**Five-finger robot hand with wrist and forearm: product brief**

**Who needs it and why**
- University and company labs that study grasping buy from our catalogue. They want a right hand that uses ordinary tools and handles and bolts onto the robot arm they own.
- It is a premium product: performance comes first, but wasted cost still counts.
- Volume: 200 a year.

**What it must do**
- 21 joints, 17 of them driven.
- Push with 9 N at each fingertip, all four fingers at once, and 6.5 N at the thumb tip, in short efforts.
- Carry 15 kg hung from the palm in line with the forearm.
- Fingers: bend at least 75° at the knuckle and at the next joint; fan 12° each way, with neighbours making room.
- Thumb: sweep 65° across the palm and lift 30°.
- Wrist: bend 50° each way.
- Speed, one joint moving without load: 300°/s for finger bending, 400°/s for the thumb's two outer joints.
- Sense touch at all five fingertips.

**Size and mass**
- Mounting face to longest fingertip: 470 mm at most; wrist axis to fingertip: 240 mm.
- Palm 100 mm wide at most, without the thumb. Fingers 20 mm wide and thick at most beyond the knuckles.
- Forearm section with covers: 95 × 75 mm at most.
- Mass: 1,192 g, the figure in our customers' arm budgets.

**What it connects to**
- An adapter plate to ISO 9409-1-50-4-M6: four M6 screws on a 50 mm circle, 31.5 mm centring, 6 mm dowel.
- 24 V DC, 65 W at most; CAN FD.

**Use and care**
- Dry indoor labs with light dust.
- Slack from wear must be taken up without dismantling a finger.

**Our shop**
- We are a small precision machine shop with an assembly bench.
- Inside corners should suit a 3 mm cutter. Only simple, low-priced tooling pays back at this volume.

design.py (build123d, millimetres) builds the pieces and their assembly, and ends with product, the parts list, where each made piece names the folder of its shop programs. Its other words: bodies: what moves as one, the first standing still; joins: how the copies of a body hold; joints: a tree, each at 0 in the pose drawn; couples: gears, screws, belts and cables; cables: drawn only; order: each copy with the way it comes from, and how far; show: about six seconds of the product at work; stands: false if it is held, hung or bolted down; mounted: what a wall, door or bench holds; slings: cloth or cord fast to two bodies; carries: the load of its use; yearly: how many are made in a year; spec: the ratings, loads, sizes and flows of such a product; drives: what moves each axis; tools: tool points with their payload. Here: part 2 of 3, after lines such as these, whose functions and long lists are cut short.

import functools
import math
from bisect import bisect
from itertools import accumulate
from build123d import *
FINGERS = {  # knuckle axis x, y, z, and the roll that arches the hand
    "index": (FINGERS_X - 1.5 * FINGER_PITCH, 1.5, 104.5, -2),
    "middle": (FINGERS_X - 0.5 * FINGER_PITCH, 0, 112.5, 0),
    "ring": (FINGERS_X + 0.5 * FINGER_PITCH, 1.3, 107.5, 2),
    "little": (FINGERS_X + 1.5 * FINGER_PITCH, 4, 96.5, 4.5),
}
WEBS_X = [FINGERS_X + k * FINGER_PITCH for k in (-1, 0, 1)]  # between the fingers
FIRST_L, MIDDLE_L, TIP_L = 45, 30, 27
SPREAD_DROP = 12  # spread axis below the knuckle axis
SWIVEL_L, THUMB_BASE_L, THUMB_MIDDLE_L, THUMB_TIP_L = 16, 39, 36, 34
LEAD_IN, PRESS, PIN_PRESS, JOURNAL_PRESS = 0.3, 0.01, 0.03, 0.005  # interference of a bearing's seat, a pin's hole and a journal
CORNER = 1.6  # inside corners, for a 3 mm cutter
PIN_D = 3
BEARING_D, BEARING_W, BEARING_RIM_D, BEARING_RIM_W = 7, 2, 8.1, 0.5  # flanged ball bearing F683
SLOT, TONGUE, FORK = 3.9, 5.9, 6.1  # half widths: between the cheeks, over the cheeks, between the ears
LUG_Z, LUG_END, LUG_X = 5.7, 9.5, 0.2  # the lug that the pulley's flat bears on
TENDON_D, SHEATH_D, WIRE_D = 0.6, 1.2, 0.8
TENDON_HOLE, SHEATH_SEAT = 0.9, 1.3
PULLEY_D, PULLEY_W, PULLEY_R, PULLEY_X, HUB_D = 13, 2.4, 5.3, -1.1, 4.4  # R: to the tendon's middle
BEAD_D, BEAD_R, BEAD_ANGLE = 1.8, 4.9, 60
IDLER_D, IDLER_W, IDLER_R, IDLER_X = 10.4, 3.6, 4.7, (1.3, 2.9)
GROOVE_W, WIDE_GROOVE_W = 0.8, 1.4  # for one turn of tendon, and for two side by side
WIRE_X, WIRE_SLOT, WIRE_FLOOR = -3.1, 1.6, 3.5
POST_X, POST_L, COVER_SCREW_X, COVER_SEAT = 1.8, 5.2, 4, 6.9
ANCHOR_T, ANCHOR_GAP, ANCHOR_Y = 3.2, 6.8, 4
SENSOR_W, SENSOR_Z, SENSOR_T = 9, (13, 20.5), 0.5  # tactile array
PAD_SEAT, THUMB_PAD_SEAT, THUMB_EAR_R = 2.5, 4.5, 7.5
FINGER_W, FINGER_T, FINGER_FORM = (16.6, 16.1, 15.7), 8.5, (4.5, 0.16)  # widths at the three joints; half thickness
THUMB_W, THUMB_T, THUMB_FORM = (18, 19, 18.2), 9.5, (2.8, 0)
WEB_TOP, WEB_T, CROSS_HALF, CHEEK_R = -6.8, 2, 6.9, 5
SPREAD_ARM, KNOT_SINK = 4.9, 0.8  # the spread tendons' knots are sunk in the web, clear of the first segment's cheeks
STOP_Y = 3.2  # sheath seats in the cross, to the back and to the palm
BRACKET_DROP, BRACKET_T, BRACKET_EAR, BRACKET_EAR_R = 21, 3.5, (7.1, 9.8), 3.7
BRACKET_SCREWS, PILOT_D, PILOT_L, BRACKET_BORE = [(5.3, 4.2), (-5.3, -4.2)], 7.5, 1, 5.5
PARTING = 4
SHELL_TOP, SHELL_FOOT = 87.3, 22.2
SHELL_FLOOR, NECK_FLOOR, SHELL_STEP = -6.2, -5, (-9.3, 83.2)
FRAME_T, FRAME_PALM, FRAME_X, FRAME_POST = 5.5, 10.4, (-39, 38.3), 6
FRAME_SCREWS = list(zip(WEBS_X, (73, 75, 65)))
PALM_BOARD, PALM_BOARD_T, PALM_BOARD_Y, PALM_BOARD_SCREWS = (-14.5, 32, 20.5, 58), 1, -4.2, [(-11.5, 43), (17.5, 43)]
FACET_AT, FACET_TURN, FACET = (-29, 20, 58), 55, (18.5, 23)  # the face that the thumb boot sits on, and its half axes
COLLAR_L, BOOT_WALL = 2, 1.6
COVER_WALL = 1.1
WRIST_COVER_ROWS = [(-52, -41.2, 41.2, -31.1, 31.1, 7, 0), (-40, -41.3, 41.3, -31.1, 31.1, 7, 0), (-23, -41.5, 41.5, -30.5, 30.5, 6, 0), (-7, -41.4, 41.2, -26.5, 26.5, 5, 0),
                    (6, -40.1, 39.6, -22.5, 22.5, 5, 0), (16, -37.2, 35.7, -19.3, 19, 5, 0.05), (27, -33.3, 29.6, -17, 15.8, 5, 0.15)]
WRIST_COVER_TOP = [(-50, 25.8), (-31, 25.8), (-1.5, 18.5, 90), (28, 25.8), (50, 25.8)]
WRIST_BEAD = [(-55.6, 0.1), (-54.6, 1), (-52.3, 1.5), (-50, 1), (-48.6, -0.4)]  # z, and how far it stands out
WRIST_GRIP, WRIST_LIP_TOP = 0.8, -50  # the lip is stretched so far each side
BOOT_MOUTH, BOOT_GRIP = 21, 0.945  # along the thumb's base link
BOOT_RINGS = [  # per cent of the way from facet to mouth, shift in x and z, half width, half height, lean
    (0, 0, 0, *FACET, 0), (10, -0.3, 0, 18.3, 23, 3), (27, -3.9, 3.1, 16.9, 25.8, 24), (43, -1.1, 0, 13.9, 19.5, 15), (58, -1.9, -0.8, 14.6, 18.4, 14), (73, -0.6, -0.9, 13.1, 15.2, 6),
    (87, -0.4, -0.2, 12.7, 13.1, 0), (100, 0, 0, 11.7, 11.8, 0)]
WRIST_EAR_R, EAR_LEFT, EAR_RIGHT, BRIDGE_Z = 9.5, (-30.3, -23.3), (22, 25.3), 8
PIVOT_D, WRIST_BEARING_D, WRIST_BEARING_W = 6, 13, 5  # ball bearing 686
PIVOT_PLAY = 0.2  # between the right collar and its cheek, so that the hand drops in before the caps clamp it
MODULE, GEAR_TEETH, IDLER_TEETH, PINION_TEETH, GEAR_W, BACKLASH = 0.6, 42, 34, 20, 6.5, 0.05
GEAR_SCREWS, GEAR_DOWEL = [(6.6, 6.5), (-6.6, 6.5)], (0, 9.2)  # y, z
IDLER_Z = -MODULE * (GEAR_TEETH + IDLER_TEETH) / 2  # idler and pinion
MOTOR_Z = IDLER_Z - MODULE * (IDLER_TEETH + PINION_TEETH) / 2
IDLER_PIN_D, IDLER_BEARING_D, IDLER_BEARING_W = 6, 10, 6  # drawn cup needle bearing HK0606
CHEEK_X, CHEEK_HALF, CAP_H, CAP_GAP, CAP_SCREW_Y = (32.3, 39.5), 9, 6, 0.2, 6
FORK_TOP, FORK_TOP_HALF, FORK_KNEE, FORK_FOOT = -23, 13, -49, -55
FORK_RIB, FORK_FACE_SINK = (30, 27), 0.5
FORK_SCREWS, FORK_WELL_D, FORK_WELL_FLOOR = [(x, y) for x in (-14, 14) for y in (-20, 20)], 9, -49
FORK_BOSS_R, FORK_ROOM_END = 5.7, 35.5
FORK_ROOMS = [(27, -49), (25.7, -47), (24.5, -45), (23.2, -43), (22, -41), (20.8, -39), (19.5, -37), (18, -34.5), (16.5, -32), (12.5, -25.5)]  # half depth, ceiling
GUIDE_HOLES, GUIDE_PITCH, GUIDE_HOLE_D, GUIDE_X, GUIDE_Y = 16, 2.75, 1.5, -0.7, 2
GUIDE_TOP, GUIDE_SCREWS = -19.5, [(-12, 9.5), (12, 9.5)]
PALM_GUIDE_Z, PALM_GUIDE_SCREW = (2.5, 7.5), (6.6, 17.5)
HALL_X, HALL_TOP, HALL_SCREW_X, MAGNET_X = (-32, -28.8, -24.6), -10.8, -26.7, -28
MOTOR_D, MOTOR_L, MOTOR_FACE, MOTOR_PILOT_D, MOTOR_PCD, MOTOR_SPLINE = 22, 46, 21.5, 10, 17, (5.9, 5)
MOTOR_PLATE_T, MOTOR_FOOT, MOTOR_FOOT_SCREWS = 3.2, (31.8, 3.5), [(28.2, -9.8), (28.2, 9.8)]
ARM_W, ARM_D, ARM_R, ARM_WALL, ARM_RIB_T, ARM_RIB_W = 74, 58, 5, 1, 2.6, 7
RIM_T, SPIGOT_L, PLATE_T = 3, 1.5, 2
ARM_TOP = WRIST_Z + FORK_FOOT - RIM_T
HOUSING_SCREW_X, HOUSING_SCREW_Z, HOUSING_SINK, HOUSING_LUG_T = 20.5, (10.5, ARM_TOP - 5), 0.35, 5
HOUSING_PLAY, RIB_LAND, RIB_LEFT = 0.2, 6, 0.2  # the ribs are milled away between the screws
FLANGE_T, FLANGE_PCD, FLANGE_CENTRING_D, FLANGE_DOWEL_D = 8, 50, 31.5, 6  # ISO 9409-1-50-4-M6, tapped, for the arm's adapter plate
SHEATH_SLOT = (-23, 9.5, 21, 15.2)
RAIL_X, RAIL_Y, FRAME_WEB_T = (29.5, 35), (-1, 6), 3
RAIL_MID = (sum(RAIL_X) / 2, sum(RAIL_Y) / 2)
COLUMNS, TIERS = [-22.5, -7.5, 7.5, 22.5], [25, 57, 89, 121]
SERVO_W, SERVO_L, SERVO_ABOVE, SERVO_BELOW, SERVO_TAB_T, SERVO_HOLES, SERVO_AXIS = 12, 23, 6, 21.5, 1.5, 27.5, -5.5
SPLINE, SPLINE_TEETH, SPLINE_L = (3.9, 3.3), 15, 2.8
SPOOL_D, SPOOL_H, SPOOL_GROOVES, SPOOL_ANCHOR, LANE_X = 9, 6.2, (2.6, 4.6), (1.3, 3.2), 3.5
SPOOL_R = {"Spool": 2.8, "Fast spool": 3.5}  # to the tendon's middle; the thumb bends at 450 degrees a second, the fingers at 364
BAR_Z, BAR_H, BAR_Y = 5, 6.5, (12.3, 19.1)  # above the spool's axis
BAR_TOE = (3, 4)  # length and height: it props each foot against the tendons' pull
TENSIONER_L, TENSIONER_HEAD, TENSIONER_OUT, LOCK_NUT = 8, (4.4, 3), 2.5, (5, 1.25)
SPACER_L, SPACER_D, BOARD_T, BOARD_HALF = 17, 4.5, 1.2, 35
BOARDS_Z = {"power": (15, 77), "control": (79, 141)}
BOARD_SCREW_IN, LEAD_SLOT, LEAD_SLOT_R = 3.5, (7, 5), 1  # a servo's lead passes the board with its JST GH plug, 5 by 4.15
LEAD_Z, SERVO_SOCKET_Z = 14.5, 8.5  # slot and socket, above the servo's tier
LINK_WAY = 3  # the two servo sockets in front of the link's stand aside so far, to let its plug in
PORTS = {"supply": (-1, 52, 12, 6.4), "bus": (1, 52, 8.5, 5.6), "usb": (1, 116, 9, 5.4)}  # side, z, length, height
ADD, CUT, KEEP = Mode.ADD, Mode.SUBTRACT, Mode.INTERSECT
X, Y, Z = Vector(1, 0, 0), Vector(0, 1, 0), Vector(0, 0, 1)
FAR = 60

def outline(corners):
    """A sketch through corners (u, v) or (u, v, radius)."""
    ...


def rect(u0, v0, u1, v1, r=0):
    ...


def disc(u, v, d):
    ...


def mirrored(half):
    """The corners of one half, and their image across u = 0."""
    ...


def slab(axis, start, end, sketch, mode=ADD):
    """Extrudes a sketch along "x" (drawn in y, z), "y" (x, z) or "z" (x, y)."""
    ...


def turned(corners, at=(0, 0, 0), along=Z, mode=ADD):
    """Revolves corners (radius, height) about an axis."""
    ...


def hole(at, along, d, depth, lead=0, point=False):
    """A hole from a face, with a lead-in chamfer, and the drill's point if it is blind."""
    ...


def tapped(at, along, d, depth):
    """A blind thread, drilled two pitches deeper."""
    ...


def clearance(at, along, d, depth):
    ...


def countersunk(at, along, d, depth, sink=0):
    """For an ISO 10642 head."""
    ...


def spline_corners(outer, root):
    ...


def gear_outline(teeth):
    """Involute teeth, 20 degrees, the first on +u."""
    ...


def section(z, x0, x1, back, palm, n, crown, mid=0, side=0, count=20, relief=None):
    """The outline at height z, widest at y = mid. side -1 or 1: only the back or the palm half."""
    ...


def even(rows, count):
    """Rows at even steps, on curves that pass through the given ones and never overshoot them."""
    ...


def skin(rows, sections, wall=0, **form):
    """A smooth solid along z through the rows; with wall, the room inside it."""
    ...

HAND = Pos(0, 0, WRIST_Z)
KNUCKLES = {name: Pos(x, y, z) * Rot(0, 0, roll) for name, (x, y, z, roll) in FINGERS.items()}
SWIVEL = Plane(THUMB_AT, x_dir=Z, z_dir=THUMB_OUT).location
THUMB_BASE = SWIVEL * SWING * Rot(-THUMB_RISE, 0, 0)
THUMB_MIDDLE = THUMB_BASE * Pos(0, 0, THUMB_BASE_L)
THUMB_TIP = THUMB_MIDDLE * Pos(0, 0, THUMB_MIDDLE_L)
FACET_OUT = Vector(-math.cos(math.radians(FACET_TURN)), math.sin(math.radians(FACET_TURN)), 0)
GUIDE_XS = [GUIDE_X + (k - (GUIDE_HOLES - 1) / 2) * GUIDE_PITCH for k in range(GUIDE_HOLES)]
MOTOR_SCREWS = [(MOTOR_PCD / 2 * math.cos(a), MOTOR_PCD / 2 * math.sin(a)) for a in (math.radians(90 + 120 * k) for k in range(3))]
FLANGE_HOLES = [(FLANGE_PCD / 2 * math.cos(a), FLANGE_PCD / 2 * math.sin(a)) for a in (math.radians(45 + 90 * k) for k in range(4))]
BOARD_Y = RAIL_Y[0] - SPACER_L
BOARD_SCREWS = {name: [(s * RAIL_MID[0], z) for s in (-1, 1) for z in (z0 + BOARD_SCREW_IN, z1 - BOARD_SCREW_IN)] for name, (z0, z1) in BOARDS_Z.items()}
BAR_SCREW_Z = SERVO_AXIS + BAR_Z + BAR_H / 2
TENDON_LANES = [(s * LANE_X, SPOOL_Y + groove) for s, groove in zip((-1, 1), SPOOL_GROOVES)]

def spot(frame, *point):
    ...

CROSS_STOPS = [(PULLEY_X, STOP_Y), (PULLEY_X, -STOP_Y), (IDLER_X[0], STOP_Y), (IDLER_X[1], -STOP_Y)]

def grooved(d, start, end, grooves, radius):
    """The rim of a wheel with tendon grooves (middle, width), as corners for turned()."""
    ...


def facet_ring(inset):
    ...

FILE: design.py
def wrist_cover_outer():
    _, x0, x1, back, palm, n, crown = WRIST_COVER_ROWS[0]
    with BuildPart() as outer:
        add(skin(WRIST_COVER_ROWS, 14, count=28))
        add(skin([(z, x0 - out, x1 + out, back - out, palm + out, n, crown) for z, out in WRIST_BEAD], 7, count=28))
        slab("y", -FAR, FAR, outline([*WRIST_COVER_TOP, (50, FAR), (-50, FAR)]), CUT)
    return outer.part


def wrist_cover_room():
    with BuildPart() as room:
        add(skin(WRIST_COVER_ROWS, 14, COVER_WALL, count=28))
        slab("z", WRIST_LIP_TOP, FAR, rect(-FAR, -FAR, FAR, FAR), KEEP)
        slab("z", -FAR, WRIST_LIP_TOP, arm_outline(WRIST_GRIP))
    return room.part


def make_wrist_cover():
    with BuildPart() as cover:
        add(wrist_cover_outer())
        add(wrist_cover_room(), mode=CUT)
    return cover.part


def boot_body(wall):
    """Pleats from the facet to the thumb's base link; each ring leans a little further toward the thumb."""
    mouth = Plane(THUMB_BASE * Pos(0, 0, BOOT_MOUTH))
    rings = []
    for per_cent, dx, dz, wide, high, lean in even(BOOT_RINGS, 16):
        share = round(per_cent / 100, 6)
        normal = (FACET_OUT * (1 - share ** 2) + mouth.z_dir * share ** 2).normalized()
        centre = Vector(FACET_AT) * (1 - share) + mouth.origin * share + Vector(dx, 0, dz)
        past, steep = (-COVER_WALL * share or -0.5) * bool(wall), 0.4 * wall * math.sin(math.pi * share)  # the upper pleats are steep, and need more
        plane = Plane(centre + normal * past - Z * steep, x_dir=(Z - normal * normal.Z).rotate(Axis((0, 0, 0), normal), -lean), z_dir=normal)
        rings.append(Wire([Edge.make_ellipse(high - wall - steep, wide - wall, plane)]))
    return Solid.make_loft(rings)


def boot_room():
    half = (THUMB_W[0] + (THUMB_W[1] - THUMB_W[0]) * BOOT_MOUTH / THUMB_BASE_L) / 2
    with BuildPart() as room:
        add(boot_body(BOOT_WALL))
        extrude(facet_ring(BOOT_WALL + 0.15).moved(Pos(-0.2 * FACET_OUT)), amount=COLLAR_L + 0.3, dir=FACET_OUT)
        for start, length, share in ((-9, 7, 1), (-2.5, 8, BOOT_GRIP)):  # the link's own room, and the mouth that is stretched over it
            extrude(THUMB_BASE * Face(section(BOOT_MOUTH + start, *(share * size for size in (-half, half, -THUMB_T, THUMB_T)), *THUMB_FORM)), amount=length, dir=Plane(THUMB_BASE).z_dir)
    return room.part


def make_thumb_boot():
    with BuildPart() as boot:
        add(boot_body(0))
        add(boot_room(), mode=CUT)
    return boot.part


# ---------------------------------------------------------------- wrist
def arm_outline(inset=0):
    return rect(inset - ARM_W / 2, inset - ARM_D / 2, ARM_W / 2 - inset, ARM_D / 2 - inset, ARM_R - inset)


def fork_room(half):
    """One level of the room for the wrist servo; its long walls go round the screws' wells."""
    (x, y), wall = FORK_SCREWS[-1], []
    if half > y - FORK_BOSS_R:
        flank = min(math.acos(1 - (half - y + FORK_BOSS_R) / (FORK_BOSS_R + 3.4)), math.radians(75))
        apex = y - FORK_BOSS_R / math.cos(flank)
        foot = (half - apex) / math.tan(flank)
        wall = [corner for u in (-x, x) for corner in ((u - foot, half, 3.1), (u, apex, FORK_BOSS_R), (u + foot, half, 3.1))]
    side = [(-FORK_ROOM_END, half, 3.1), *wall, (CHEEK_X[0] if half < 20 else FORK_ROOM_END, half, 3.1)]
    return outline([*side, *[(u, -v, r) for u, v, r in reversed(side)]])


def make_wrist_fork():
    inner, outer = CHEEK_X
    with BuildPart() as part:
        loft([Plane.XY.offset(FORK_KNEE) * arm_outline(), Plane.XY.offset(FORK_TOP) * rect(-outer, -FORK_TOP_HALF, outer, FORK_TOP_HALF, 2)], ruled=True)
        slab("z", FORK_FOOT, FORK_KNEE, arm_outline())
        for s in (-1, 1):
            slope = Plane((0, s * ARM_D / 2, FORK_KNEE), x_dir=X * -s, z_dir=(0, s * (FORK_TOP - FORK_KNEE), ARM_D / 2 - FORK_TOP_HALF))
            run = math.hypot(FORK_TOP - FORK_KNEE, ARM_D / 2 - FORK_TOP_HALF)
            extrude(slope * outline(mirrored([(FORK_RIB[1], -3), (FORK_RIB[0], run - 1.2, 2)])), amount=FORK_FACE_SINK, both=True, mode=CUT)
            slab("x", s * inner, s * outer, outline(mirrored([(CHEEK_HALF + 2, FORK_TOP), (CHEEK_HALF + 2, FORK_TOP + 3, 3), (CHEEK_HALF, FORK_TOP + 8, 8), (CHEEK_HALF, 0)])))
            hole((s * inner, 0, 0), X * s, PIVOT_D, outer - inner)
            for y in (-CAP_SCREW_Y, CAP_SCREW_Y):
                tapped((s * sum(CHEEK_X) / 2, y, 0), -Z, 2.5, 7)
        for half, ceiling in FORK_ROOMS:
            slab("z", FORK_FOOT, ceiling, fork_room(half), CUT)
        for x, y in FORK_SCREWS:
            hole((x, y, FORK_WELL_FLOOR), Z, FORK_WELL_D, 30)
            clearance((x, y, FORK_FOOT), Z, 4, 8)
        slab("z", FORK_FOOT, FORK_TOP, rect(GUIDE_XS[0] - 1.8, -6.5, GUIDE_XS[-1] + 1.8, 6.5, 3.1), CUT)
        slab("z", FORK_FOOT, FORK_TOP, rect(EAR_RIGHT[1] - 1, -12.1, inner, 12.1, 3.1), CUT)
        hole((outer, 0, IDLER_Z), -X, IDLER_PIN_D - PIN_PRESS, outer - inner)
        for x, y in [*GUIDE_SCREWS, (HALL_SCREW_X, 0)]:
            hole((x, y, FORK_TOP), -Z, 2, 3)
        hole((HALL_SCREW_X - 2.5, 7, FORK_TOP), -Z, 2.2, 3)  # the zero sensor's lead
    return part.part


def make_pivot_cap():
    half = (CHEEK_X[1] - CHEEK_X[0]) / 2
    with BuildPart() as cap:
        slab("x", -half, half, outline(mirrored([(CHEEK_HALF, CAP_GAP), (CHEEK_HALF, CAP_H, 1)])))
        slab("y", -FAR, FAR, outline([(half, CAP_H - 1.9), (half, CAP_H), (half - 1.2, CAP_H)]), CUT)
        hole((-half, 0, 0), X, PIVOT_D, 2 * half)
        for y in (-CAP_SCREW_Y, CAP_SCREW_Y):
            clearance((0, y, 0), Z, 2.5, CAP_H)
            hole((0, y, CAP_H), -Z, 4.7, 2.5)
    return cap.part


def pivot_corners(gap, play=0):
    """From the cheek's inner face: the journal in the bearing, a collar that fills the gap but for its play, the shank under the cap."""
    r, tight, length = PIVOT_D / 2, (PIVOT_D + JOURNAL_PRESS) / 2, CHEEK_X[1] - CHEEK_X[0]
    return [(0, -gap - WRIST_BEARING_W), (tight - LEAD_IN, -gap - WRIST_BEARING_W), (tight, -gap - WRIST_BEARING_W + LEAD_IN), (tight, -gap), (r + 1, -gap), (r + 1, -play), (r, -play), (r, length - LEAD_IN), (r - LEAD_IN, length), (0, length)]


PIVOT_GAPS = (CHEEK_X[0] + EAR_LEFT[0], CHEEK_X[0] - EAR_RIGHT[1] - GEAR_W + 0.5)


def wrist_pivot(gap, play=0):
    with BuildPart() as pivot:
        turned(pivot_corners(gap, play))
    return pivot.part


def make_left_pivot():
    return wrist_pivot(PIVOT_GAPS[0])


def make_right_pivot():
    return wrist_pivot(PIVOT_GAPS[1], PIVOT_PLAY)


GEAR_SEAT = GEAR_W - 0.5 - WRIST_BEARING_W
GEAR_SPIGOT = (WRIST_BEARING_D - 0.03, 2.5)


def make_wrist_gear():
    r, length = GEAR_SPIGOT[0] / 2, GEAR_SPIGOT[1]
    with BuildPart() as gear:
        slab("z", 0, GEAR_W, gear_outline(GEAR_TEETH))
        turned([(0, 0), (r, 0), (r, length - LEAD_IN), (r - LEAD_IN, length), (0, length)], along=-Z)
        hole((0, 0, GEAR_W), -Z, WRIST_BEARING_D - PRESS, GEAR_W - GEAR_SEAT, LEAD_IN)
        hole((0, 0, GEAR_W), -Z, WRIST_BEARING_D - 3, 12)
        for y, z in GEAR_SCREWS:
            clearance((-z, y, 0), Z, 2, GEAR_W)
            hole((-z, y, GEAR_W), -Z, 4, 3.5)
        hole((-GEAR_DOWEL[1], GEAR_DOWEL[0], 0), Z, PIN_D + 0.05, GEAR_W)
    return gear.part


IDLER_SEAT = (GEAR_W - IDLER_BEARING_W) / 2


def make_wrist_idler():
    with BuildPart() as gear:
        slab("z", 0, GEAR_W, gear_outline(IDLER_TEETH))
        hole((0, 0, GEAR_W), -Z, IDLER_BEARING_D - PRESS, GEAR_W, LEAD_IN)
    return gear.part


PINION_SEAT = 4.5


def make_wrist_pinion():
    with BuildPart() as gear:
        slab("z", 0, GEAR_W, gear_outline(PINION_TEETH))
        slab("z", 0, PINION_SEAT, outline(spline_corners(*MOTOR_SPLINE)), CUT)
        hole((0, 0, GEAR_W), -Z, 7.5, GEAR_W - PINION_SEAT)
    return gear.part


def make_motor_bracket():
    face, back = MOTOR_FACE + MOTOR_PLATE_T, MOTOR_FACE
    with BuildPart() as bracket:
        slab("x", back, face, outline(mirrored([(13, FORK_FOOT), (13, MOTOR_Z - 4, 4), (MOTOR_D / 2 + 0.5, MOTOR_Z + 2, 4), (MOTOR_D / 2 + 0.5, MOTOR_Z + MOTOR_D / 2 + 0.5, 9)])))
        slab("x", face, MOTOR_FOOT[0], rect(-13, FORK_FOOT, 13, FORK_FOOT + MOTOR_FOOT[1]))
        hole((back, 0, MOTOR_Z), X, MOTOR_PILOT_D, MOTOR_PLATE_T, LEAD_IN)
        for y, z in MOTOR_SCREWS:
            countersunk((face, y, MOTOR_Z + z), -X, 2, MOTOR_PLATE_T)
        for x, y in MOTOR_FOOT_SCREWS:
            clearance((x, y, FORK_FOOT), Z, 3, MOTOR_FOOT[1])
    return bracket.part


def make_fork_guide():
    x0, x1 = HALL_X[2] + 0.3, EAR_RIGHT[1] - 0.2  # its end is the idler's thrust face
    with BuildPart() as guide:
        slab("x", x0, x1, outline([(-8.5, FORK_TOP), (12.2, FORK_TOP), (12.2, FORK_TOP + 1.4), (GUIDE_Y + 1.1, FORK_TOP + 1.4), (GUIDE_Y - 1, GUIDE_TOP), (1 - GUIDE_Y, GUIDE_TOP),
                                   (-GUIDE_Y - 1.1, FORK_TOP + 1.4), (-8.5, FORK_TOP + 1.4)]))
        for x in GUIDE_XS:
            for y in (-GUIDE_Y, GUIDE_Y):
                hole((x, y, FORK_TOP), Z, GUIDE_HOLE_D, 5)
        hole((GUIDE_X, -5.3, FORK_TOP), Z, 2.2, 5)  # the palm's lead
        for x, y in GUIDE_SCREWS:
            countersunk((x, y, FORK_TOP + 1.4), -Z, 2, 2)
    return guide.part


def make_palm_guide():
    x0, x1 = EAR_LEFT[1], EAR_RIGHT[0]
    with BuildPart() as guide:
        slab("x", x0, x1, outline([(NECK_FLOOR, PALM_GUIDE_Z[0], 1), (WRIST_EAR_R, PALM_GUIDE_Z[0], 3), (WRIST_EAR_R, SHELL_FOOT - 0.2), (PARTING, SHELL_FOOT - 0.2), (PARTING, PALM_GUIDE_Z[1]), (NECK_FLOOR, PALM_GUIDE_Z[1])]))
        for x in GUIDE_XS:
            for y in (-GUIDE_Y, GUIDE_Y):
                hole((x, y, PALM_GUIDE_Z[0]), Z, GUIDE_HOLE_D, PALM_GUIDE_Z[1] - PALM_GUIDE_Z[0])
        slab("z", PALM_GUIDE_Z[1], FAR, rect(x0 + 8, -12, x1 - 8, WRIST_EAR_R - 1.5, 5.1), CUT)
        slab("z", 0, PALM_GUIDE_Z[1], outline([(GUIDE_X - 1.6, -8), (GUIDE_X + 1.6, -8), (GUIDE_X + 1.6, -3.4, CORNER), (GUIDE_X - 1.6, -3.4, CORNER)]), CUT)
        for x, way in ((x0, X), (x1, -X)):
            tapped((x, *PALM_GUIDE_SCREW), way, 2, 6)
    return guide.part


def make_sensor_bracket():
    with BuildPart() as bracket:
        slab("y", -4, 4, outline([(HALL_X[0], FORK_TOP), (HALL_X[2], FORK_TOP), (HALL_X[2], FORK_TOP + 3), (HALL_X[1], FORK_TOP + 3), (HALL_X[1], HALL_TOP - 1.5), (HALL_X[0], HALL_TOP - 1.5)]))
        clearance((HALL_SCREW_X, 0, FORK_TOP), Z, 2, 3)
    return bracket.part


# ---------------------------------------------------------------- forearm
LUG_FACE = ARM_D / 2 - ARM_RIB_T


def housing_lugs(start, end, screw_z):
    """Four lugs that the housing's ribs are screwed to, and the spigot that its walls stand round."""
    for sx in (-1, 1):
        for sy in (-1, 1):
            x = sx * HOUSING_SCREW_X
            slab("z", start, end, rect(x - 4, sy * (LUG_FACE - HOUSING_LUG_T), x + 4, sy * LUG_FACE, 1))
    slab("z", start, start + math.copysign(SPIGOT_L, end - start), rect(ARM_WALL + HOUSING_PLAY - ARM_W / 2, -LUG_FACE, ARM_W / 2 - ARM_WALL - HOUSING_PLAY, LUG_FACE, 4))
    for sx in (-1, 1):
        for sy in (-1, 1):
            hole((sx * HOUSING_SCREW_X, sy * LUG_FACE, screw_z), Y * -sy, 3, HOUSING_LUG_T)


def make_top_plate():
    top, under = ARM_TOP + RIM_T, ARM_TOP - 1.5
    with BuildPart() as plate:
        slab("z", ARM_TOP, top, arm_outline())
        housing_lugs(ARM_TOP, HOUSING_SCREW_Z[1] - 3.5, HOUSING_SCREW_Z[1])
        for x, y in FORK_SCREWS:
            slab("z", top - 7, under, rect(x - 4, y - 3.75, x + 4, y + 3.75, 2))
            hole((x, y, top), -Z, 4, 7)
        slab("z", 0, top, rect(*SHEATH_SLOT, 2.6), CUT)
        slab("z", 0, top, outline([(-33, -22, 3), (-20, -22, 3), (-20, -14.5), (-8, -14.5), (-8, -24, 3), (8, -24, 3), (8, -14.5), (19.5, -14.5, 3), (19.5, 7, 3), (-27, 7, 3), (-27, -3), (-33, -3, 3)]), CUT)
        for window in ((-8, 17.5, 8, 24), (26, 15, 33.5, 24), (26, -24, 33.5, -15), (-33.5, 8, -26, 24)):
            slab("z", 0, top, rect(*window, 3), CUT)
        for x, y in MOTOR_FOOT_SCREWS:
            hole((x, y, top), -Z, 3, RIM_T + 1.5)
        for s in (-1, 1):
            countersunk((s * RAIL_MID[0], RAIL_MID[1], top), -Z, 3, RIM_T + 1.5, 0.1)
    return plate.part


def make_base_flange():
    with BuildPart() as flange:
        slab("z", 0, RIM_T, arm_outline())
        housing_lugs(RIM_T, HOUSING_SCREW_Z[0] + 3.5, HOUSING_SCREW_Z[0])
        for sx in (-1, 1):
            slab("z", PLATE_T - 0.5, FAR, outline([(sx * 24, 6, 3), (sx * 34, 8, 3), (sx * 34, 24.5, 3), (sx * 26, 24.5, 3)]), CUT)
            slab("z", PLATE_T - 0.5, FAR, outline([(sx * 24, -6, 3), (sx * 34, -4, 3), (sx * 34, -24.5, 3), (sx * 26, -24.5, 3)]), CUT)
            slab("z", PLATE_T - 0.5, FAR, rect(-11.5, sx * 18, 11.5, sx * 25, 3), CUT)
        for x, y in FLANGE_HOLES:
            sx, sy = math.copysign(5, x), math.copysign(5, y)
            slab("z", RIM_T, FLANGE_T, outline([(x - sx, y - sy, 5), (x + sx, y - sy, 5), (x + sx, y + sy), (x - sx, y + sy, 3)]))
            hole((x, y, 0), Z, 6, FLANGE_T + 0.5)
        hole((0, 0, 0), Z, FLANGE_CENTRING_D, RIM_T, 0.5)
        hole((FLANGE_PCD / 2, 0, 0), Z, FLANGE_DOWEL_D, FLANGE_T, LEAD_IN)
        for s in (-1, 1):
            countersunk((s * RAIL_MID[0], RAIL_MID[1], 0), Z, 3, FLANGE_T, 0.1)
    return flange.part


FRAME_ENDS = (RIM_T + 1.5, ARM_TOP - 1.5)


def make_servo_frame():
    with BuildPart() as frame:
        slab("y", RAIL_Y[1] - FRAME_WEB_T, RAIL_Y[1], rect(-RAIL_X[0], TIERS[0] - 16.5, RAIL_X[0], TIERS[-1] + 16.5))
        for s in (-1, 1):
            slab("y", *RAIL_Y, rect(s * RAIL_X[0], FRAME_ENDS[0], s * RAIL_X[1], FRAME_ENDS[1]))
            for end, way in zip(FRAME_ENDS, (Z, -Z)):
                tapped((s * RAIL_MID[0], RAIL_MID[1], end), way, 3, 7)
        for z in TIERS:
            for x in COLUMNS:
                slab("y", *RAIL_Y, rect(x - SERVO_W / 2 - 0.2, z - SERVO_L / 2 - 0.2, x + SERVO_W / 2 + 0.2, z + SERVO_L / 2 + 0.2, 2.1), CUT)
                for s in (-1, 1):
                    hole((x, RAIL_Y[1], z + s * SERVO_HOLES / 2), -Y, 2, FRAME_WEB_T)
        heights = sorted({*(z + BAR_SCREW_Z for z in TIERS), *(z for screws in BOARD_SCREWS.values() for _, z in screws)})
        for z in heights:
            for s in (-1, 1):
                hole((s * RAIL_MID[0], RAIL_Y[1], z), -Y, 2.5, RAIL_Y[1] - RAIL_Y[0])
    return frame.part


def make_tensioner_bar():
    with BuildPart() as bar:
        slab("z", 0, BAR_H, outline(mirrored([(RAIL_X[0], BAR_Y[0], CORNER), (RAIL_X[0], RAIL_Y[1]), (RAIL_X[1], RAIL_Y[1]), (RAIL_X[1], BAR_Y[1], 0.5)])))
        for x in COLUMNS:
            for dx, y in TENDON_LANES:
                hole((x + dx, y, BAR_H), -Z, 2.5, BAR_H)
        for s in (-1, 1):
            slab("z", -BAR_TOE[0], 0, rect(s * RAIL_X[0], RAIL_Y[1], s * RAIL_X[1], RAIL_Y[1] + BAR_TOE[1]))
            clearance((s * RAIL_MID[0], BAR_Y[1], BAR_H / 2), -Y, 2.5, BAR_Y[1] - RAIL_Y[1])
    return bar.part


def tensioner_corners():
    r, (d, high) = 1.25, TENSIONER_HEAD
    return [(0, -TENSIONER_L), (r - LEAD_IN, -TENSIONER_L), (r, LEAD_IN - TENSIONER_L), (r, -1), (0.95, -1), (0.95, 0), (d / 2, 0), (d / 2, high - LEAD_IN), (d / 2 - LEAD_IN, high), (0, high)]


def make_tensioner():
    """A hollow screw: backing it out lengthens the sheath and so tightens the tendon."""
    with BuildPart() as screw:
        turned(tensioner_corners())
        hole((0, 0, TENSIONER_HEAD[1]), -Z, TENDON_HOLE, 12)
        hole((0, 0, TENSIONER_HEAD[1]), -Z, SHEATH_SEAT, 2, point=True)
    return screw.part


def tendon_spool(radius):
    """Both tendons are knotted in the hole along its rim."""
    with BuildPart() as spool:
        turned([(0, 0), *grooved(SPOOL_D, 0, SPOOL_H, [(z, WIDE_GROOVE_W) for z in SPOOL_GROOVES], radius), (0, SPOOL_H)])
        slab("z", 0, SPLINE_L, outline(spline_corners(*SPLINE)), CUT)
        hole((0, 0, 0), Z, SPLINE[1], SPLINE_L + 0.8)
        clearance((0, 0, 0), Z, 2, SPOOL_H)
        hole((0, -SPOOL_ANCHOR[1], 0), Z, SPOOL_ANCHOR[0], SPOOL_H)
    return spool.part


def make_spool():
    return tendon_spool(SPOOL_R["Spool"])


def make_fast_spool():
    return tendon_spool(SPOOL_R["Fast spool"])


def housing_corners():
    """Half of the extruded section of a housing half."""
    w, d, rib = ARM_W / 2, ARM_D / 2, (HOUSING_SCREW_X - ARM_RIB_W / 2, HOUSING_SCREW_X + ARM_RIB_W / 2)
    inside = ARM_WALL - d
    return [(w, -d, ARM_R), (w, -HOUSING_PLAY), (w - ARM_WALL, -HOUSING_PLAY), (w - ARM_WALL, inside, ARM_R - ARM_WALL), (rib[1], inside, 0.7), (rib[1], -LUG_FACE, 0.7), (rib[0], -LUG_FACE, 0.7), (rib[0], inside, 0.7)]


HOUSING_ENDS = (RIM_T + 0.15, ARM_TOP - 0.3)
RIB_CUT, RIB_FLOOR = (HOUSING_SCREW_Z[0] + RIB_LAND, HOUSING_SCREW_Z[1] - RIB_LAND), ARM_WALL + RIB_LEFT - ARM_D / 2


def housing_half():
    slab("z", *HOUSING_ENDS, outline(mirrored(housing_corners())))
    slab("y", RIB_FLOOR, 0, rect(-HOUSING_SCREW_X - ARM_RIB_W, RIB_CUT[0], HOUSING_SCREW_X + ARM_RIB_W, RIB_CUT[1]), CUT)
    for s in (-1, 1):
        for z in HOUSING_SCREW_Z:
            countersunk((s * HOUSING_SCREW_X, -ARM_D / 2, z), Y, 3, ARM_RIB_T, HOUSING_SINK)


def make_back_housing():
    with BuildPart() as housing:
        housing_half()
        for s, z, length, high in PORTS.values():
            slab("x", s * (ARM_W / 2 - 4), s * FAR, rect(BOARD_Y - BOARD_T - high + 0.6, z - length / 2, BOARD_Y - BOARD_T + 0.6, z + length / 2, CORNER), CUT)
    return housing.part


def make_front_housing():
    with BuildPart() as housing:
        housing_half()
    return housing.part


def board_tiers(name):
    return [z for z in TIERS if BOARDS_Z[name][0] < z < BOARDS_Z[name][1]]


def servo_socket(x, z):
    """Where the socket of the servo at x, z stands on its board."""
    in_the_way = z == board_tiers("power")[-1] and x in COLUMNS[1:3]
    return (x + math.copysign(LINK_WAY, x) * in_the_way, z + SERVO_SOCKET_Z)


def arm_board(name):
    with BuildPart() as board:
        slab("z", 0, BOARD_T, rect(-BOARD_HALF, BOARDS_Z[name][0], BOARD_HALF, BOARDS_Z[name][1], 2))
        for x, z in BOARD_SCREWS[name]:
            clearance((x, z, 0), Z, 2.5, BOARD_T)
        for z in board_tiers(name):
            for x in COLUMNS:
                slab("z", 0, BOARD_T, rect(x - LEAD_SLOT[0] / 2, z + LEAD_Z - LEAD_SLOT[1] / 2, x + LEAD_SLOT[0] / 2, z + LEAD_Z + LEAD_SLOT[1] / 2, LEAD_SLOT_R), CUT)
    return board.part


def make_power_board():
    return arm_board("power")


def make_control_board():
    return arm_board("control")


# ---------------------------------------------------------------- bought parts
def ring(bore, outside, start, end, rim=None):  # bearings are drawn without their balls or needles
    with BuildPart() as part:
        turned([(bore / 2, start), (outside / 2, start), *([(outside / 2, end - rim[1]), (rim[0] / 2, end - rim[1]), (rim[0] / 2, end)] if rim else [(outside / 2, end)]), (bore / 2, end)])
    return part.part


def dowel(d, length):
    with BuildPart() as pin:
        turned([(0, 0), (0.4 * d, 0), (d / 2, d / 10), (d / 2, length - d / 10), (0.4 * d, length), (0, length)])
    return pin.part


HEADS = {"ISO4762": {2: (3.8, 2), 2.5: (4.5, 2.5), 3: (5.5, 3), 4: (7, 4)}, "ISO7045": {1.6: (3.2, 1.3), 2: (4, 1.6)}, "ISO7380": {2.5: (4.7, 1.4), 3: (5.7, 1.65)}}


def screw(standard, d, length):
    tip = [(0, -length), (0.38 * d, -length), (d / 2, 0.12 * d - length)]
    with BuildPart() as part:
        if standard == "ISO10642":
            across, high = 2.24 * d, 0
            turned([*tip, (d / 2, (d - across) / 2), (across / 2, 0), (0, 0)])
        else:
            across, high = HEADS[standard][d]
            crown = [(across / 2, 0.9 * high), (0.46 * across, high)] if standard == "ISO4762" else [(across / 2, 0.3 * high), (0.4 * across, 0.75 * high), (0.25 * across, high)]
            turned([*tip, (d / 2, 0), (across / 2, 0), *crown, (0, high)])
        slab("z", high - 0.45 * d, high, outline([(0.39 * d * math.cos(k * math.pi / 3), 0.39 * d * math.sin(k * math.pi / 3)) for k in range(6)]), CUT)
    return part.part


def make_servo_case():
    """Bus servo, 23 x 12 x 27.5; z = 0 is the underside of its tabs."""
    with BuildPart() as case:
        slab("z", -SERVO_BELOW, SERVO_ABOVE, rect(-SERVO_W / 2, -SERVO_L / 2, SERVO_W / 2, SERVO_L / 2, 2))
        slab("z", 0, SERVO_TAB_T, rect(-SERVO_W / 2 + 1, -SERVO_HOLES / 2 - 2.1, SERVO_W / 2 - 1, SERVO_HOLES / 2 + 2.1, 2))
        for s in (-1, 1):
            clearance((0, s * SERVO_HOLES / 2, 0), Z, 2, SERVO_TAB_T)
        hole((0, SERVO_AXIS, SERVO_ABOVE), -Z, 5.05, 6)
    return case.part


def splined_shaft(d, sunk, neck, spline, length, thread):
    with BuildPart() as shaft:
        turned([(0, -sunk), (d / 2, -sunk), (d / 2, neck), (0, neck)])
        slab("z", neck, neck + length, outline(spline_corners(spline[0] - 0.04, spline[1] - 0.04)))
        hole((0, 0, neck + length), -Z, *thread)
    return shaft.part


def make_servo_output():
    return splined_shaft(5, 5.95, 0.4, SPLINE, SPLINE_L - 0.1, (2, 6))


def make_wrist_servo_case():
    with BuildPart() as case:
        turned([(0, -MOTOR_L), (MOTOR_D / 2 - 1, -MOTOR_L), (MOTOR_D / 2, 1 - MOTOR_L), (MOTOR_D / 2, 0), (MOTOR_PILOT_D / 2 - 0.01, 0), (MOTOR_PILOT_D / 2 - 0.01, 2), (0, 2)])
        hole((0, 0, 2), -Z, 7.05, 12)
        for y, z in MOTOR_SCREWS:
            hole((-z, y, 0), -Z, 2, 6)
    return case.part


def make_wrist_servo_output():
    return splined_shaft(7, 9.95, EAR_RIGHT[1] - MOTOR_FACE, MOTOR_SPLINE, PINION_SEAT - 0.1, (3, 8))


def hexagon(across):
    r = across / 2 / math.cos(math.pi / 6)
    return outline([(r * math.cos(k * math.pi / 3), r * math.sin(k * math.pi / 3)) for k in range(6)])


def make_board_spacer():
    """Hexagon spacer, M2.5 stud at one end and thread at the other."""
    with BuildPart() as spacer:
        slab("z", 0, SPACER_L, hexagon(SPACER_D))
        slab("z", -5, 0, disc(0, 0, 2.5))
        hole((0, 0, SPACER_L), -Z, 2.5, 7)
    return spacer.part

def make_lock_nut():
    with BuildPart() as nut:
        slab("z", 0, LOCK_NUT[1], hexagon(LOCK_NUT[0]))
        hole((0, 0, 0), Z, 2.5, LOCK_NUT[1])
    return nut.part


def make_hall_sensor():
    with BuildPart() as sensor:
        slab("z", HALL_TOP - 1.5, HALL_TOP, rect(HALL_X[0] + 0.1, -2, HALL_X[1] - 0.1, 2, 0.3))
    return sensor.part


def make_magnet():
    with BuildPart() as magnet:
        slab("z", 0, 1, disc(0, 0, 3))
    return magnet.part


# ---------------------------------------------------------------- every copy: its link, its place and its step of the assembly
PLACES, BODIES, JOINS, JOINTS, COUPLES, DRIVES, CABLES, TOOLS, SCREWS = {}, {"forearm": []}, [], [], [], [], [], [], {}
ALONG_X = Rot(0, 90, 0)
ON_PIN = Plane((0, 0, 0), x_dir=Z, z_dir=X).location


def numbers(vector):
    return [round(v, 4) for v in vector]


def way(frame, vector):
    return numbers(spot(frame, *vector) - frame.position)


def facing(at, along):
    return Plane(at, z_dir=along).location


def fit(piece, link, place):
    """Adds a copy of a piece to a link, and gives its name."""
    PLACES.setdefault(piece, []).append(place)
    BODIES.setdefault(link, []).append(name := f"{piece}-{len(PLACES[piece])}")
    return name


def put(copies, frame=None, side=Z, travel=30):
    copies = [copies] if isinstance(copies, str) else list(copies)
    return {"put": copies, "from": way(frame, side), "travel": travel} if frame else {"put": copies}


def screws(standard, d, length, link, frame, spots, side):
    """Screws whose heads face one side; gives their step."""
    piece = {"ISO4762": "Cap", "ISO7045": "Pan", "ISO7380": "Button", "ISO10642": "Countersunk"}[standard] + f" screw M{d}x{length}"
    SCREWS[piece] = (standard, d, length)
    return put([fit(piece, link, frame * facing(at, side)) for at in spots], frame, side, length + 4)


def hinge(name, on, moves, frame, axis, travel=None, **more):
    JOINTS.append({"name": name, "type": "hinge", "on": on, "moves": moves, "at": numbers(frame.position), "axis": way(frame, axis), **({"range": travel} if travel else {}), **more})


def cable(d, finish, points):
    """points: (link, point) or (link, point, direction); without a direction it runs on evenly. Gives the sum of its bends."""
    through = []
    for k, (link, at, *heading) in enumerate(points):
        heading = Vector(heading[0]) if heading else sum(((points[j + 1][1] - points[j][1]).normalized() for j in (k - 1, k) if 0 <= j < len(points) - 1), Vector())
        through.append([link, numbers(at), numbers(heading.normalized())])
    CABLES.append({"d": d, "finish": finish, "through": through})
    return math.radians(sum((Vector(b) - Vector(a)).get_angle(Vector(heading)) for (_, a, u), (_, b, v) in zip(through, through[1:]) for heading in (u, v)))


def on(link, frame, point, heading=None):
    return (link, spot(frame, *point), *([way(frame, heading)] if heading is not None else []))


# ---- forearm
ARM = Location()
SERVO_RACK = [  # each column from the foot up: the knuckles' drives, which work hardest, have short sheaths
    ["thumb tip", "thumb opposition", "thumb swing", "thumb base"], ["index spread", "middle spread", "index middle", "index knuckle"],
    ["ring spread", "middle middle", "ring middle", "middle knuckle"], ["little spread", "little middle", "ring knuckle", "little knuckle"]]
SERVOS = {joint: (x, z) for x, column in zip(COLUMNS, SERVO_RACK) for z, joint in zip(TIERS, column)}
DRIVEN = ["thumb opposition", "thumb swing", "thumb base", "thumb tip", *(f"{finger} {joint}" for finger in FINGERS for joint in ("spread", "knuckle", "middle"))]
SERVO_PARTS, SPOOLS = {}, {joint: "Fast spool" if joint in ("thumb base", "thumb tip") else "Spool" for joint in DRIVEN}
arm_steps = [put(fit("Servo frame", "forearm", ARM))]
for joint, (x, z) in SERVOS.items():
    seat = Plane((x, RAIL_Y[1], z), x_dir=-X, z_dir=Y).location
    shaft = seat * Pos(0, SERVO_AXIS, SERVO_ABOVE)
    case, output, spool = fit("Servo case", "forearm", seat), fit("Servo output", f"{joint} spool", shaft), fit(SPOOLS[joint], f"{joint} spool", shaft * Pos(0, 0, 0.4))
    hinge(f"{joint} spool", "forearm", f"{joint} spool", shaft, Z)
    SERVO_PARTS[joint] = [case, output]
    arm_steps += [put([case, output], ARM, Y), screws("ISO7045", 2, 5, "forearm", seat, [(0, s * SERVO_HOLES / 2, SERVO_TAB_T) for s in (-1, 1)], Z),
                  put(spool, ARM, Y, 10), screws("ISO7045", 2, 8, f"{joint} spool", shaft, [(0, 0, 0.4 + SPOOL_H)], Z)]
for z in TIERS:
    seat = Pos(0, 0, z + SERVO_AXIS + BAR_Z)
    bar = fit("Tensioner bar", "forearm", seat)
    nuts, hollow = ([fit(piece, "forearm", seat * Pos(x + dx, y, BAR_H + out)) for x in COLUMNS for dx, y in TENDON_LANES] for piece, out in (("Lock nut", 0), ("Tensioner", TENSIONER_OUT)))
    arm_steps += [{"group": bar, "steps": [put(bar), put(nuts, ARM, Z, 12), put(hollow, ARM, Z, 12)]}, put("@" + bar, ARM, Y), screws("ISO4762", 2.5, 20, "forearm", seat, [(s * RAIL_MID[0], BAR_Y[1], BAR_H / 2) for s in (-1, 1)], Y)]
for name, spots in BOARD_SCREWS.items():
    arm_steps += [put([fit("Board spacer", "forearm", facing((x, RAIL_Y[0], z), -Y)) for x, z in spots], ARM, -Y, 10),
                  put(fit(f"{name.title()} board", "forearm", Plane((0, BOARD_Y, 0), x_dir=X, z_dir=-Y).location), ARM, -Y),
                  screws("ISO7380", 2.5, 6, "forearm", ARM, [(x, BOARD_Y - BOARD_T, z) for x, z in spots], -Y)]
for piece, z, side in (("Base flange", 0.1, -Z), ("Top plate", ARM_TOP + RIM_T - 0.1, Z)):
    arm_steps += [put(fit(piece, "forearm", ARM), ARM, side), screws("ISO10642", 3, 10, "forearm", ARM, [(s * RAIL_MID[0], RAIL_MID[1], z) for s in (-1, 1)], side)]

# ---- wrist drive and fork
MOTOR = HAND * Pos(MOTOR_FACE, 0, MOTOR_Z) * ALONG_X
PINION = HAND * Pos(EAR_RIGHT[1], 0, MOTOR_Z) * ALONG_X
IDLER = HAND * Pos(EAR_RIGHT[1], 0, IDLER_Z) * ALONG_X
hinge("wrist", "forearm", "palm", HAND, -X, [-55, 55])
hinge("wrist idler", "forearm", "wrist idler", IDLER, -Z)
hinge("wrist pinion", "forearm", "wrist pinion", PINION, -Z)
arm_steps += [
    {"group": "wrist drive", "steps": [
        put(fit("Motor bracket", "forearm", HAND)), put([fit("Wrist servo case", "forearm", MOTOR), fit("Wrist servo output", "wrist pinion", MOTOR)], ARM, -X),
        screws("ISO10642", 2, 8, "forearm", HAND, [(MOTOR_FACE + MOTOR_PLATE_T, y, MOTOR_Z + z) for y, z in MOTOR_SCREWS], X),
        put(fit("Wrist pinion", "wrist pinion", PINION), ARM, X), put(fit("Washer", "wrist pinion", PINION * Pos(0, 0, PINION_SEAT)), ARM, X),
        screws("ISO7380", 3, 6, "wrist pinion", PINION, [(0, 0, PINION_SEAT + 0.5)], Z)]},
    put("@wrist drive", ARM, Z), screws("ISO4762", 3, 8, "forearm", HAND, [(x, y, FORK_FOOT + MOTOR_FOOT[1]) for x, y in MOTOR_FOOT_SCREWS], Z),
    put(fit("Wrist fork", "forearm", HAND), ARM, Z, 40), screws("ISO4762", 4, 12, "forearm", HAND, [(x, y, FORK_WELL_FLOOR) for x, y in FORK_SCREWS], Z),
    {"group": "wrist idler", "steps": [
        put(fit("Wrist idler", "wrist idler", IDLER * Rot(0, 0, 180 / IDLER_TEETH))),
        put(fit("Idler bearing", "wrist idler", IDLER * Pos(0, 0, IDLER_SEAT)), ARM, X, 10)]},
    put("@wrist idler", ARM, Z, 45), put(fit("Dowel 6x14", "forearm", IDLER * Pos(0, 0, -0.1)), ARM, X, 16),
    put(fit("Fork guide", "forearm", HAND), ARM, Z), screws("ISO10642", 2, 4, "forearm", HAND, [(x, y, FORK_TOP + 1.4) for x, y in GUIDE_SCREWS], Z),
    put(fit("Sensor bracket", "forearm", HAND), ARM, Z), screws("ISO4762", 2, 6, "forearm", HAND, [(HALL_SCREW_X, 0, FORK_TOP + 3)], Z), put(fit("Hall sensor", "forearm", HAND), ARM, Z)]
JOINS += [["Idler bearing-1", "Wrist idler-1", "press"], ["Dowel 6x14-1", "Wrist fork-1", "press"], ["Hall sensor-1", "Sensor bracket-1", "glue"]]
COUPLES += [{"follows": "wrist idler", "drive": "wrist", "ratio": -GEAR_TEETH / IDLER_TEETH, "between": ["Wrist idler-1", "Wrist gear-1"]},
            {"follows": "wrist pinion", "drive": "wrist idler", "ratio": -IDLER_TEETH / PINION_TEETH, "between": ["Wrist pinion-1", "Wrist idler-1"]}]
WRIST_SERVO = (2, 3.8, 240)  # N m rated and peak, degrees a second
WRIST_RATIO = GEAR_TEETH / PINION_TEETH
DRIVES.append({"joint": "wrist", "by": ["Wrist servo case-1", "Wrist servo output-1"], "rated": round(0.95 * WRIST_SERVO[0] * WRIST_RATIO, 1),
               "peak": round(0.95 * WRIST_SERVO[1] * WRIST_RATIO, 1), "speed": round(WRIST_SERVO[2] / WRIST_RATIO)})

# ---- digits
SERVO = (0.35, 0.7, 690)  # N m rated and peak, degrees a second
SHEATH_FRICTION, JOINT_EFFICIENCY = 0.04, 0.97
# Tendons: braided polyethylene fibre, 550 N at break. Sheaths: flat steel wire coil, lined with PTFE. Tip cords: 7 x 7 stainless rope. Leads: PTFE jacket.
# The tendons' knots, the cords' crimped heads and the liner that runs on through each sheath's stop as a bush aren't drawn
TENDON, SHEATH, CORD, LEAD = "white plastic", "stainless steel", "steel", "#c0281e plastic"


def bearing_pair(frame, axis, half, lower, upper, holder, pins):
    """Two flanged bearings, pressed into the upper link from both sides, and a shim stuck on each with grease; gives their steps."""
    steps = []
    for s, pin in zip((-1, 1), pins):
        place = frame * facing(axis * s * (half + 0.1 - BEARING_W), axis * s)
        outer, inner = fit("Digit bearing outer", upper, place), fit("Digit bearing inner", lower, place)
        JOINS.extend([[outer, holder, "press"], [inner, pin, "press"]])  # the inner ring is a light push fit, and the ear keeps it in
        steps += [put([outer, inner], frame, axis * s, 6), put(fit("Bearing shim", lower, place * Pos(0, 0, BEARING_W)), frame, axis * s, 6)]
    return steps


def digit_joint(name, frame, lower, upper, ears, tongue, travel, beside="Joint spacer", pin_length=16):
    """Bearings, pulley, idler or spacer, and pin. Gives the steps that fill the tongue, and the pin's step."""
    hinge(name, lower, upper, frame, -X, travel)
    pin = fit(f"Dowel 3x{pin_length}", lower, frame * facing((-pin_length / 2, 0, 0), X))
    pulley = fit("Joint pulley", upper, frame * ON_PIN)
    JOINS.extend([[pin, ears, "press"], [pulley, tongue, "glue"]])  # the flat drives; it is bedded in retaining compound, which takes up its play
    steps = [*bearing_pair(frame, X, TONGUE, lower, upper, tongue, (pin, pin)), put(pulley, frame, -Z, 15), put(fit(beside, lower, frame * ON_PIN), frame, -Z, 15)]
    return steps, put(pin, frame, -X, 20)


def round_the_motor(x, s):
    """A sheath goes round the wrist servo, and by one reverse arc into the guide's row on the palm side (1) or the back (-1)."""
    r, y, rise = MOTOR_D / 2 + 1.5 + 0.65 * s, s * GUIDE_Y, FORK_TOP - MOTOR_Z
    back = (y * y + rise * rise - r * r) / (2 * (r - y))
    turn = math.asin(rise / (r + back))
    return [on("forearm", ARM, (x, r, ARM_TOP + 2), Z),
            *(on("forearm", HAND, (x, r * math.cos(a), MOTOR_Z + r * math.sin(a)), (0, -math.sin(a), math.cos(a))) for a in (0, turn / 2, turn)),
            *(on("forearm", HAND, (x, y + back - back * math.cos(a), FORK_TOP - back * math.sin(a)), (0, -math.sin(a), math.cos(a))) for a in (turn / 2, 0))]


def drive(joint, radius, runs, **more):
    """A servo, its spool and two sheathed tendons. runs: for each, the sheath's way from the palm guide to its seat, and the bare tendon's from there on."""
    (column, tier), gx, spool = SERVOS[joint], GUIDE_XS[DRIVEN.index(joint)], SPOOL_R[SPOOLS[joint]]
    axis, bends = tier + SERVO_AXIS, []
    head, layer = axis + BAR_Z + BAR_H + TENSIONER_OUT + TENSIONER_HEAD[1], BAR_Y[1] + 1.6 + 1.4 * (2 - TIERS.index(tier))
    for (dx, y), s, (sheathed, bare) in zip(TENDON_LANES, (1, -1), runs):
        x = column + dx
        front = [on("forearm", ARM, (x, layer, head + 11), Z), on("forearm", ARM, ((x + 2 * gx) / 3, layer, TIERS[-1] + 10))] if tier != TIERS[-1] else []
        sheath = [on("forearm", ARM, (x, y, head), Z), *front, *round_the_motor(gx, s), on("forearm", HAND, (gx, s * GUIDE_Y, GUIDE_TOP + 1), Z),
                  on("palm", HAND, (gx, s * GUIDE_Y, PALM_GUIDE_Z[0]), Z), on("palm", HAND, (gx, s * GUIDE_Y, SHELL_FOOT), Z), *sheathed]
        bends.append(cable(SHEATH_D, SHEATH, sheath))
        # The tendon's turns on the spool aren't drawn
        cable(TENDON_D, TENDON, [on(f"{joint} spool", ARM, (column + math.copysign(spool, dx), y, axis), Z), on("forearm", ARM, (x, y, head - TENSIONER_HEAD[1] - TENSIONER_L), Z), *sheath, *bare])
    ratio = radius / spool
    gain = ratio * JOINT_EFFICIENCY * math.exp(-SHEATH_FRICTION * max(bends))
    COUPLES.append({"follows": f"{joint} spool", "drive": joint, "ratio": round(ratio, 3), "cable": True})
    DRIVES.append({"joint": joint, "by": SERVO_PARTS[joint], "rated": round(SERVO[0] * gain, 2), "peak": round(SERVO[1] * gain, 2), "speed": round(SERVO[2] / ratio), **more})


def on_rim(link, frame, x, r, side, angle):
    """A point of a tendon that comes up on the palm side (1) or the back (-1) of a wheel, and goes on over it."""
    cos, sin = math.cos(math.radians(angle)), math.sin(math.radians(angle))
    return on(link, frame, (x, side * r * cos, r * sin), (0, -side * sin, cos))


def onto_pulley(lower, upper, frame, side):
    """A tendon's last stretch: into the groove, and round to its knot."""
    return [*(on_rim(lower, frame, PULLEY_X, PULLEY_R, side, angle) for angle in ((0, 55) if side > 0 else (0,))), on_rim(upper, frame, PULLEY_X, PULLEY_R, side, 90 + side * BEAD_ANGLE)]


def over_idler(lower, upper, frame, side):
    """The tendon on the back only touches the idler; the one on the palm side takes a full turn."""
    if side < 0:
        return [on_rim(lower, frame, IDLER_X[1], IDLER_R, side, -10), on_rim(upper, frame, IDLER_X[1], IDLER_R, side, 0)]
    return [on_rim(upper if angle == 360 else lower, frame, IDLER_X[0] + TENDON_D * (0.5 - angle / 360), IDLER_R, side, angle) for angle in (0, 85, 170, 255, 360)]


def past_joint(link, frame):
    """The tactile array's wire passes beside the pulley's hub and through the slot in the lug."""
    return [on(link, frame, (WIRE_X, 3, 0)), on(link, frame, (WIRE_X, WIRE_FLOOR + 0.7, LUG_Z - 1), Z), on(link, frame, (WIRE_X, WIRE_FLOOR + 0.7, LUG_END), Z)]


def into_tip(link, frame, seat):
    return [on(link, frame, (WIRE_X, 3, 0)), on(link, frame, (WIRE_X, seat + 0.3, LUG_Z), Z), on(link, frame, (WIRE_X, seat, SENSOR_Z[0] + 0.4), Z)]


def tip_steps(link, frame, piece, pad, length, seat, newtons):
    tip, array, pad = fit(piece, link, frame), fit("Tactile array", link, frame * Pos(0, seat, 0)), fit(pad, link, frame)
    JOINS.extend([[array, tip, "glue"], [pad, tip, "glue"]])
    TOOLS.append({"on": pad, "at": numbers(spot(frame, 0, FINGER_T - 1, length - 9)), "payload_kg": round(newtons / 9.81, 2)})
    return tip, [put(tip), put(array, frame, Y, 8), put(pad, frame, Y, 15)]


def palm_socket(k):
    """Where the wire of digit k (0 is the thumb) leaves its plug on the palm board."""
    return (PALM_BOARD[0] + 5 + 6.5 * k, PALM_BOARD_Y + PALM_BOARD_T + 1.5, PALM_BOARD[3] - 0.5)


frame_steps = [put(fit("Palm frame", "palm", HAND))]
for number, (finger, knuckle) in enumerate(KNUCKLES.items()):
    root = HAND * knuckle
    middle, end, spread = root * Pos(0, 0, FIRST_L), root * Pos(0, 0, FIRST_L + MIDDLE_L), root * Pos(0, 0, -SPREAD_DROP)
    links = [f"{finger} {link}" for link in ("cross", "first", "middle", "tip")]
    bracket, cross, first, second = fit("Knuckle bracket", "palm", root), fit("Knuckle cross", links[0], root), fit("First segment", links[1], root), fit("Middle segment", links[2], middle)
    tip, steps = tip_steps(links[3], end, "Tip segment", "Tip pad", TIP_L, PAD_SEAT, 9)
    aside = {f"{other} spread": math.copysign(15, k - number) for k, other in enumerate(FINGERS) if k != number}  # a finger has its whole spread once its neighbours have made way
    hinge(f"{finger} spread", "palm", links[0], spread, Y, [-15, 15], after=aside)
    knuckle_steps, knuckle_pin = digit_joint(f"{finger} knuckle", root, *links[:2], cross, first, [0, 87.2], "Joint idler")
    middle_steps, middle_pin = digit_joint(f"{finger} middle", middle, *links[1:3], first, second, [0, 90], "Joint idler")
    end_steps, end_pin = digit_joint(f"{finger} tip", end, *links[2:], second, tip, [0, 80], pin_length=15)
    stubs = [fit("Dowel 3x5", "palm", spread * facing((0, s * (BRACKET_EAR[1] - 5), 0), Y * s)) for s in (-1, 1)]
    JOINS += [[stub, bracket, "press"] for stub in stubs]
    steps += [*end_steps, put(second, root, -Z), end_pin, *middle_steps, put(first, root, -Z), middle_pin, *knuckle_steps, put(cross, root, -Z), knuckle_pin,
              *bearing_pair(spread, Y, CROSS_HALF, "palm", links[0], cross, stubs)]
    for piece, link, frame, length in (("First cover", links[1], root, FIRST_L), ("Middle cover", links[2], middle, MIDDLE_L)):
        steps += [put(fit(piece, link, frame), frame, Y, 10), screws("ISO7045", 1.6, 5, link, frame, [(COVER_SCREW_X, COVER_SEAT, length / 2)], Y)]
    frame_steps += [put(bracket, root), screws("ISO10642", 2, 8, "palm", root, [(x, y, BRACKET_T - BRACKET_DROP) for x, y in BRACKET_SCREWS], Z),
                    {"group": finger, "steps": steps}, put("@" + finger, root, Z, 20), put(stubs[0], root, -Y, 8), put(stubs[1], root, Y, 8)]

    def up_the_palm(x, y, lane):
        """From the neck to a hole in the palm frame; the index's sheaths swing round the thumb's bracket, the little finger's round a post."""
        below = spot(knuckle, x, y, -BRACKET_DROP - FRAME_T)
        if finger == "index":
            swing = [((-11 + 0.4 * x, 1 + lane, 57), Z), ((-16 + 0.3 * x, 1 + lane, 65.4 + 0.3 * x), (-1, 0, 0.4)), ((-24.5 + 0.35 * x, 1 + lane, 68 + 0.2 * x), (-1, 0, 0.9))]
        elif finger == "little":
            swing = [((17.3 + 0.4 * x, 1.5 + lane, 38), None), ((below.X * 0.85, 1.5 + lane, 54), None)]
        else:
            swing = [((below.X * 0.85, 1.5 + lane, 50), None)]
        return [*(on("palm", HAND, *p) for p in swing), on("palm", root, (x, y, -BRACKET_DROP - 3), Z)]

    def to_cross(x, y):
        return [*up_the_palm(0.6 * x, 0.5 * y, 0.5 * y), on("palm", root, (0.6 * x, 0.5 * y, BRACKET_T - BRACKET_DROP), Z), on(links[0], root, (x, y, WEB_TOP - WEB_T), Z)]

    drive(f"{finger} spread", SPREAD_ARM, [([*up_the_palm(s * SPREAD_ARM, 0, s * 0.7), on("palm", root, (s * SPREAD_ARM, 0, 2 - BRACKET_DROP), Z)],
                                                   [on("palm", root, (s * SPREAD_ARM, 0, BRACKET_T - BRACKET_DROP), Z), on(links[0], root, (s * SPREAD_ARM, 0, WEB_TOP), Z)]) for s in (1, -1)])
    drive(f"{finger} knuckle", PULLEY_R, [(to_cross(x, y), [on(links[0], root, (x, y, WEB_TOP), Z), *onto_pulley(*links[:2], root, y / STOP_Y)]) for x, y in CROSS_STOPS[:2]])
    drive(f"{finger} middle", PULLEY_R, [(to_cross(x, y), [
        on(links[0], root, (x, y, WEB_TOP), Z), *over_idler(*links[:2], root, y / STOP_Y), on(links[1], root, (1, y / STOP_Y * IDLER_R, LUG_END + 2)),
        on(links[1], root, (-0.6, y / STOP_Y * 5, FIRST_L - ANCHOR_GAP - ANCHOR_T - 2)), *onto_pulley(*links[1:3], middle, y / STOP_Y)]) for x, y in CROSS_STOPS[2:]], **{"with": f"{finger} knuckle"})
    COUPLES.append({"follows": f"{finger} tip", "drive": f"{finger} middle", "ratio": round(IDLER_R / PULLEY_R, 3), "cable": True})
    for x, s in zip(IDLER_X, (1, -1)):  # crossed cords from the first segment, over the idler, to the tip's pulley
        cable(TENDON_D, CORD, [*(on(links[1], middle, (x + 0.3, s * ANCHOR_Y, z), Z) for z in (-ANCHOR_GAP - ANCHOR_T, -ANCHOR_GAP)), *over_idler(*links[1:3], middle, s),
                               on(links[2], middle, (0.5 * x + 0.1, s * 2, LUG_END)), *onto_pulley(*links[2:], end, -s)])
    under_post = [on("palm", HAND, (WEBS_X[2], -1.2, FRAME_SCREWS[2][1] - 4), (1, 0.2, 0.1))] if finger == "little" else []
    cable(WIRE_D, LEAD, [on("palm", HAND, palm_socket(number + 1), Z), *under_post, *up_the_palm(-1.9, 0, 0)[-1 - 2 * (finger == "index"):], on(links[0], root, (WIRE_X + 0.6, 0, WEB_TOP - WEB_T), Z),
                         on(links[0], root, (WIRE_X + 0.6, 0, WEB_TOP), Z), *past_joint(links[1], root), *past_joint(links[2], middle), *into_tip(links[3], end, PAD_SEAT)])

swivel, base, middle, end = (HAND * frame for frame in (SWIVEL, THUMB_BASE, THUMB_MIDDLE, THUMB_TIP))
links = ["thumb swivel", "thumb base", "thumb middle", "thumb tip"]
parts = [fit("Thumb bracket", "palm", HAND), fit("Thumb swivel", links[0], swivel), fit("Thumb base", links[1], base), fit("Thumb middle", links[2], middle)]
tip, thumb_steps = tip_steps(links[3], end, "Thumb tip", "Thumb tip pad", THUMB_TIP_L, THUMB_PAD_SEAT, 6.5)
thumb = [digit_joint("thumb opposition", swivel, "palm", links[0], *parts[:2], [-38, 37]), digit_joint("thumb swing", base, *links[:2], *parts[1:3], [-5, 30]),
         digit_joint("thumb base", middle, *links[1:3], *parts[2:], [0, 70], "Joint idler"), digit_joint("thumb tip", end, *links[2:], parts[3], tip, [0, 80])]
for (steps, pin), part, frame in reversed(list(zip(thumb, parts, (swivel, base, middle, end)))):
    thumb_steps += [*steps, put(part, frame, -Z), pin]
thumb_steps.append(put(fit("Thumb pad", links[2], middle), middle, Y, 8))
JOINS.append(["Thumb pad-1", "Thumb middle-1", "glue"])
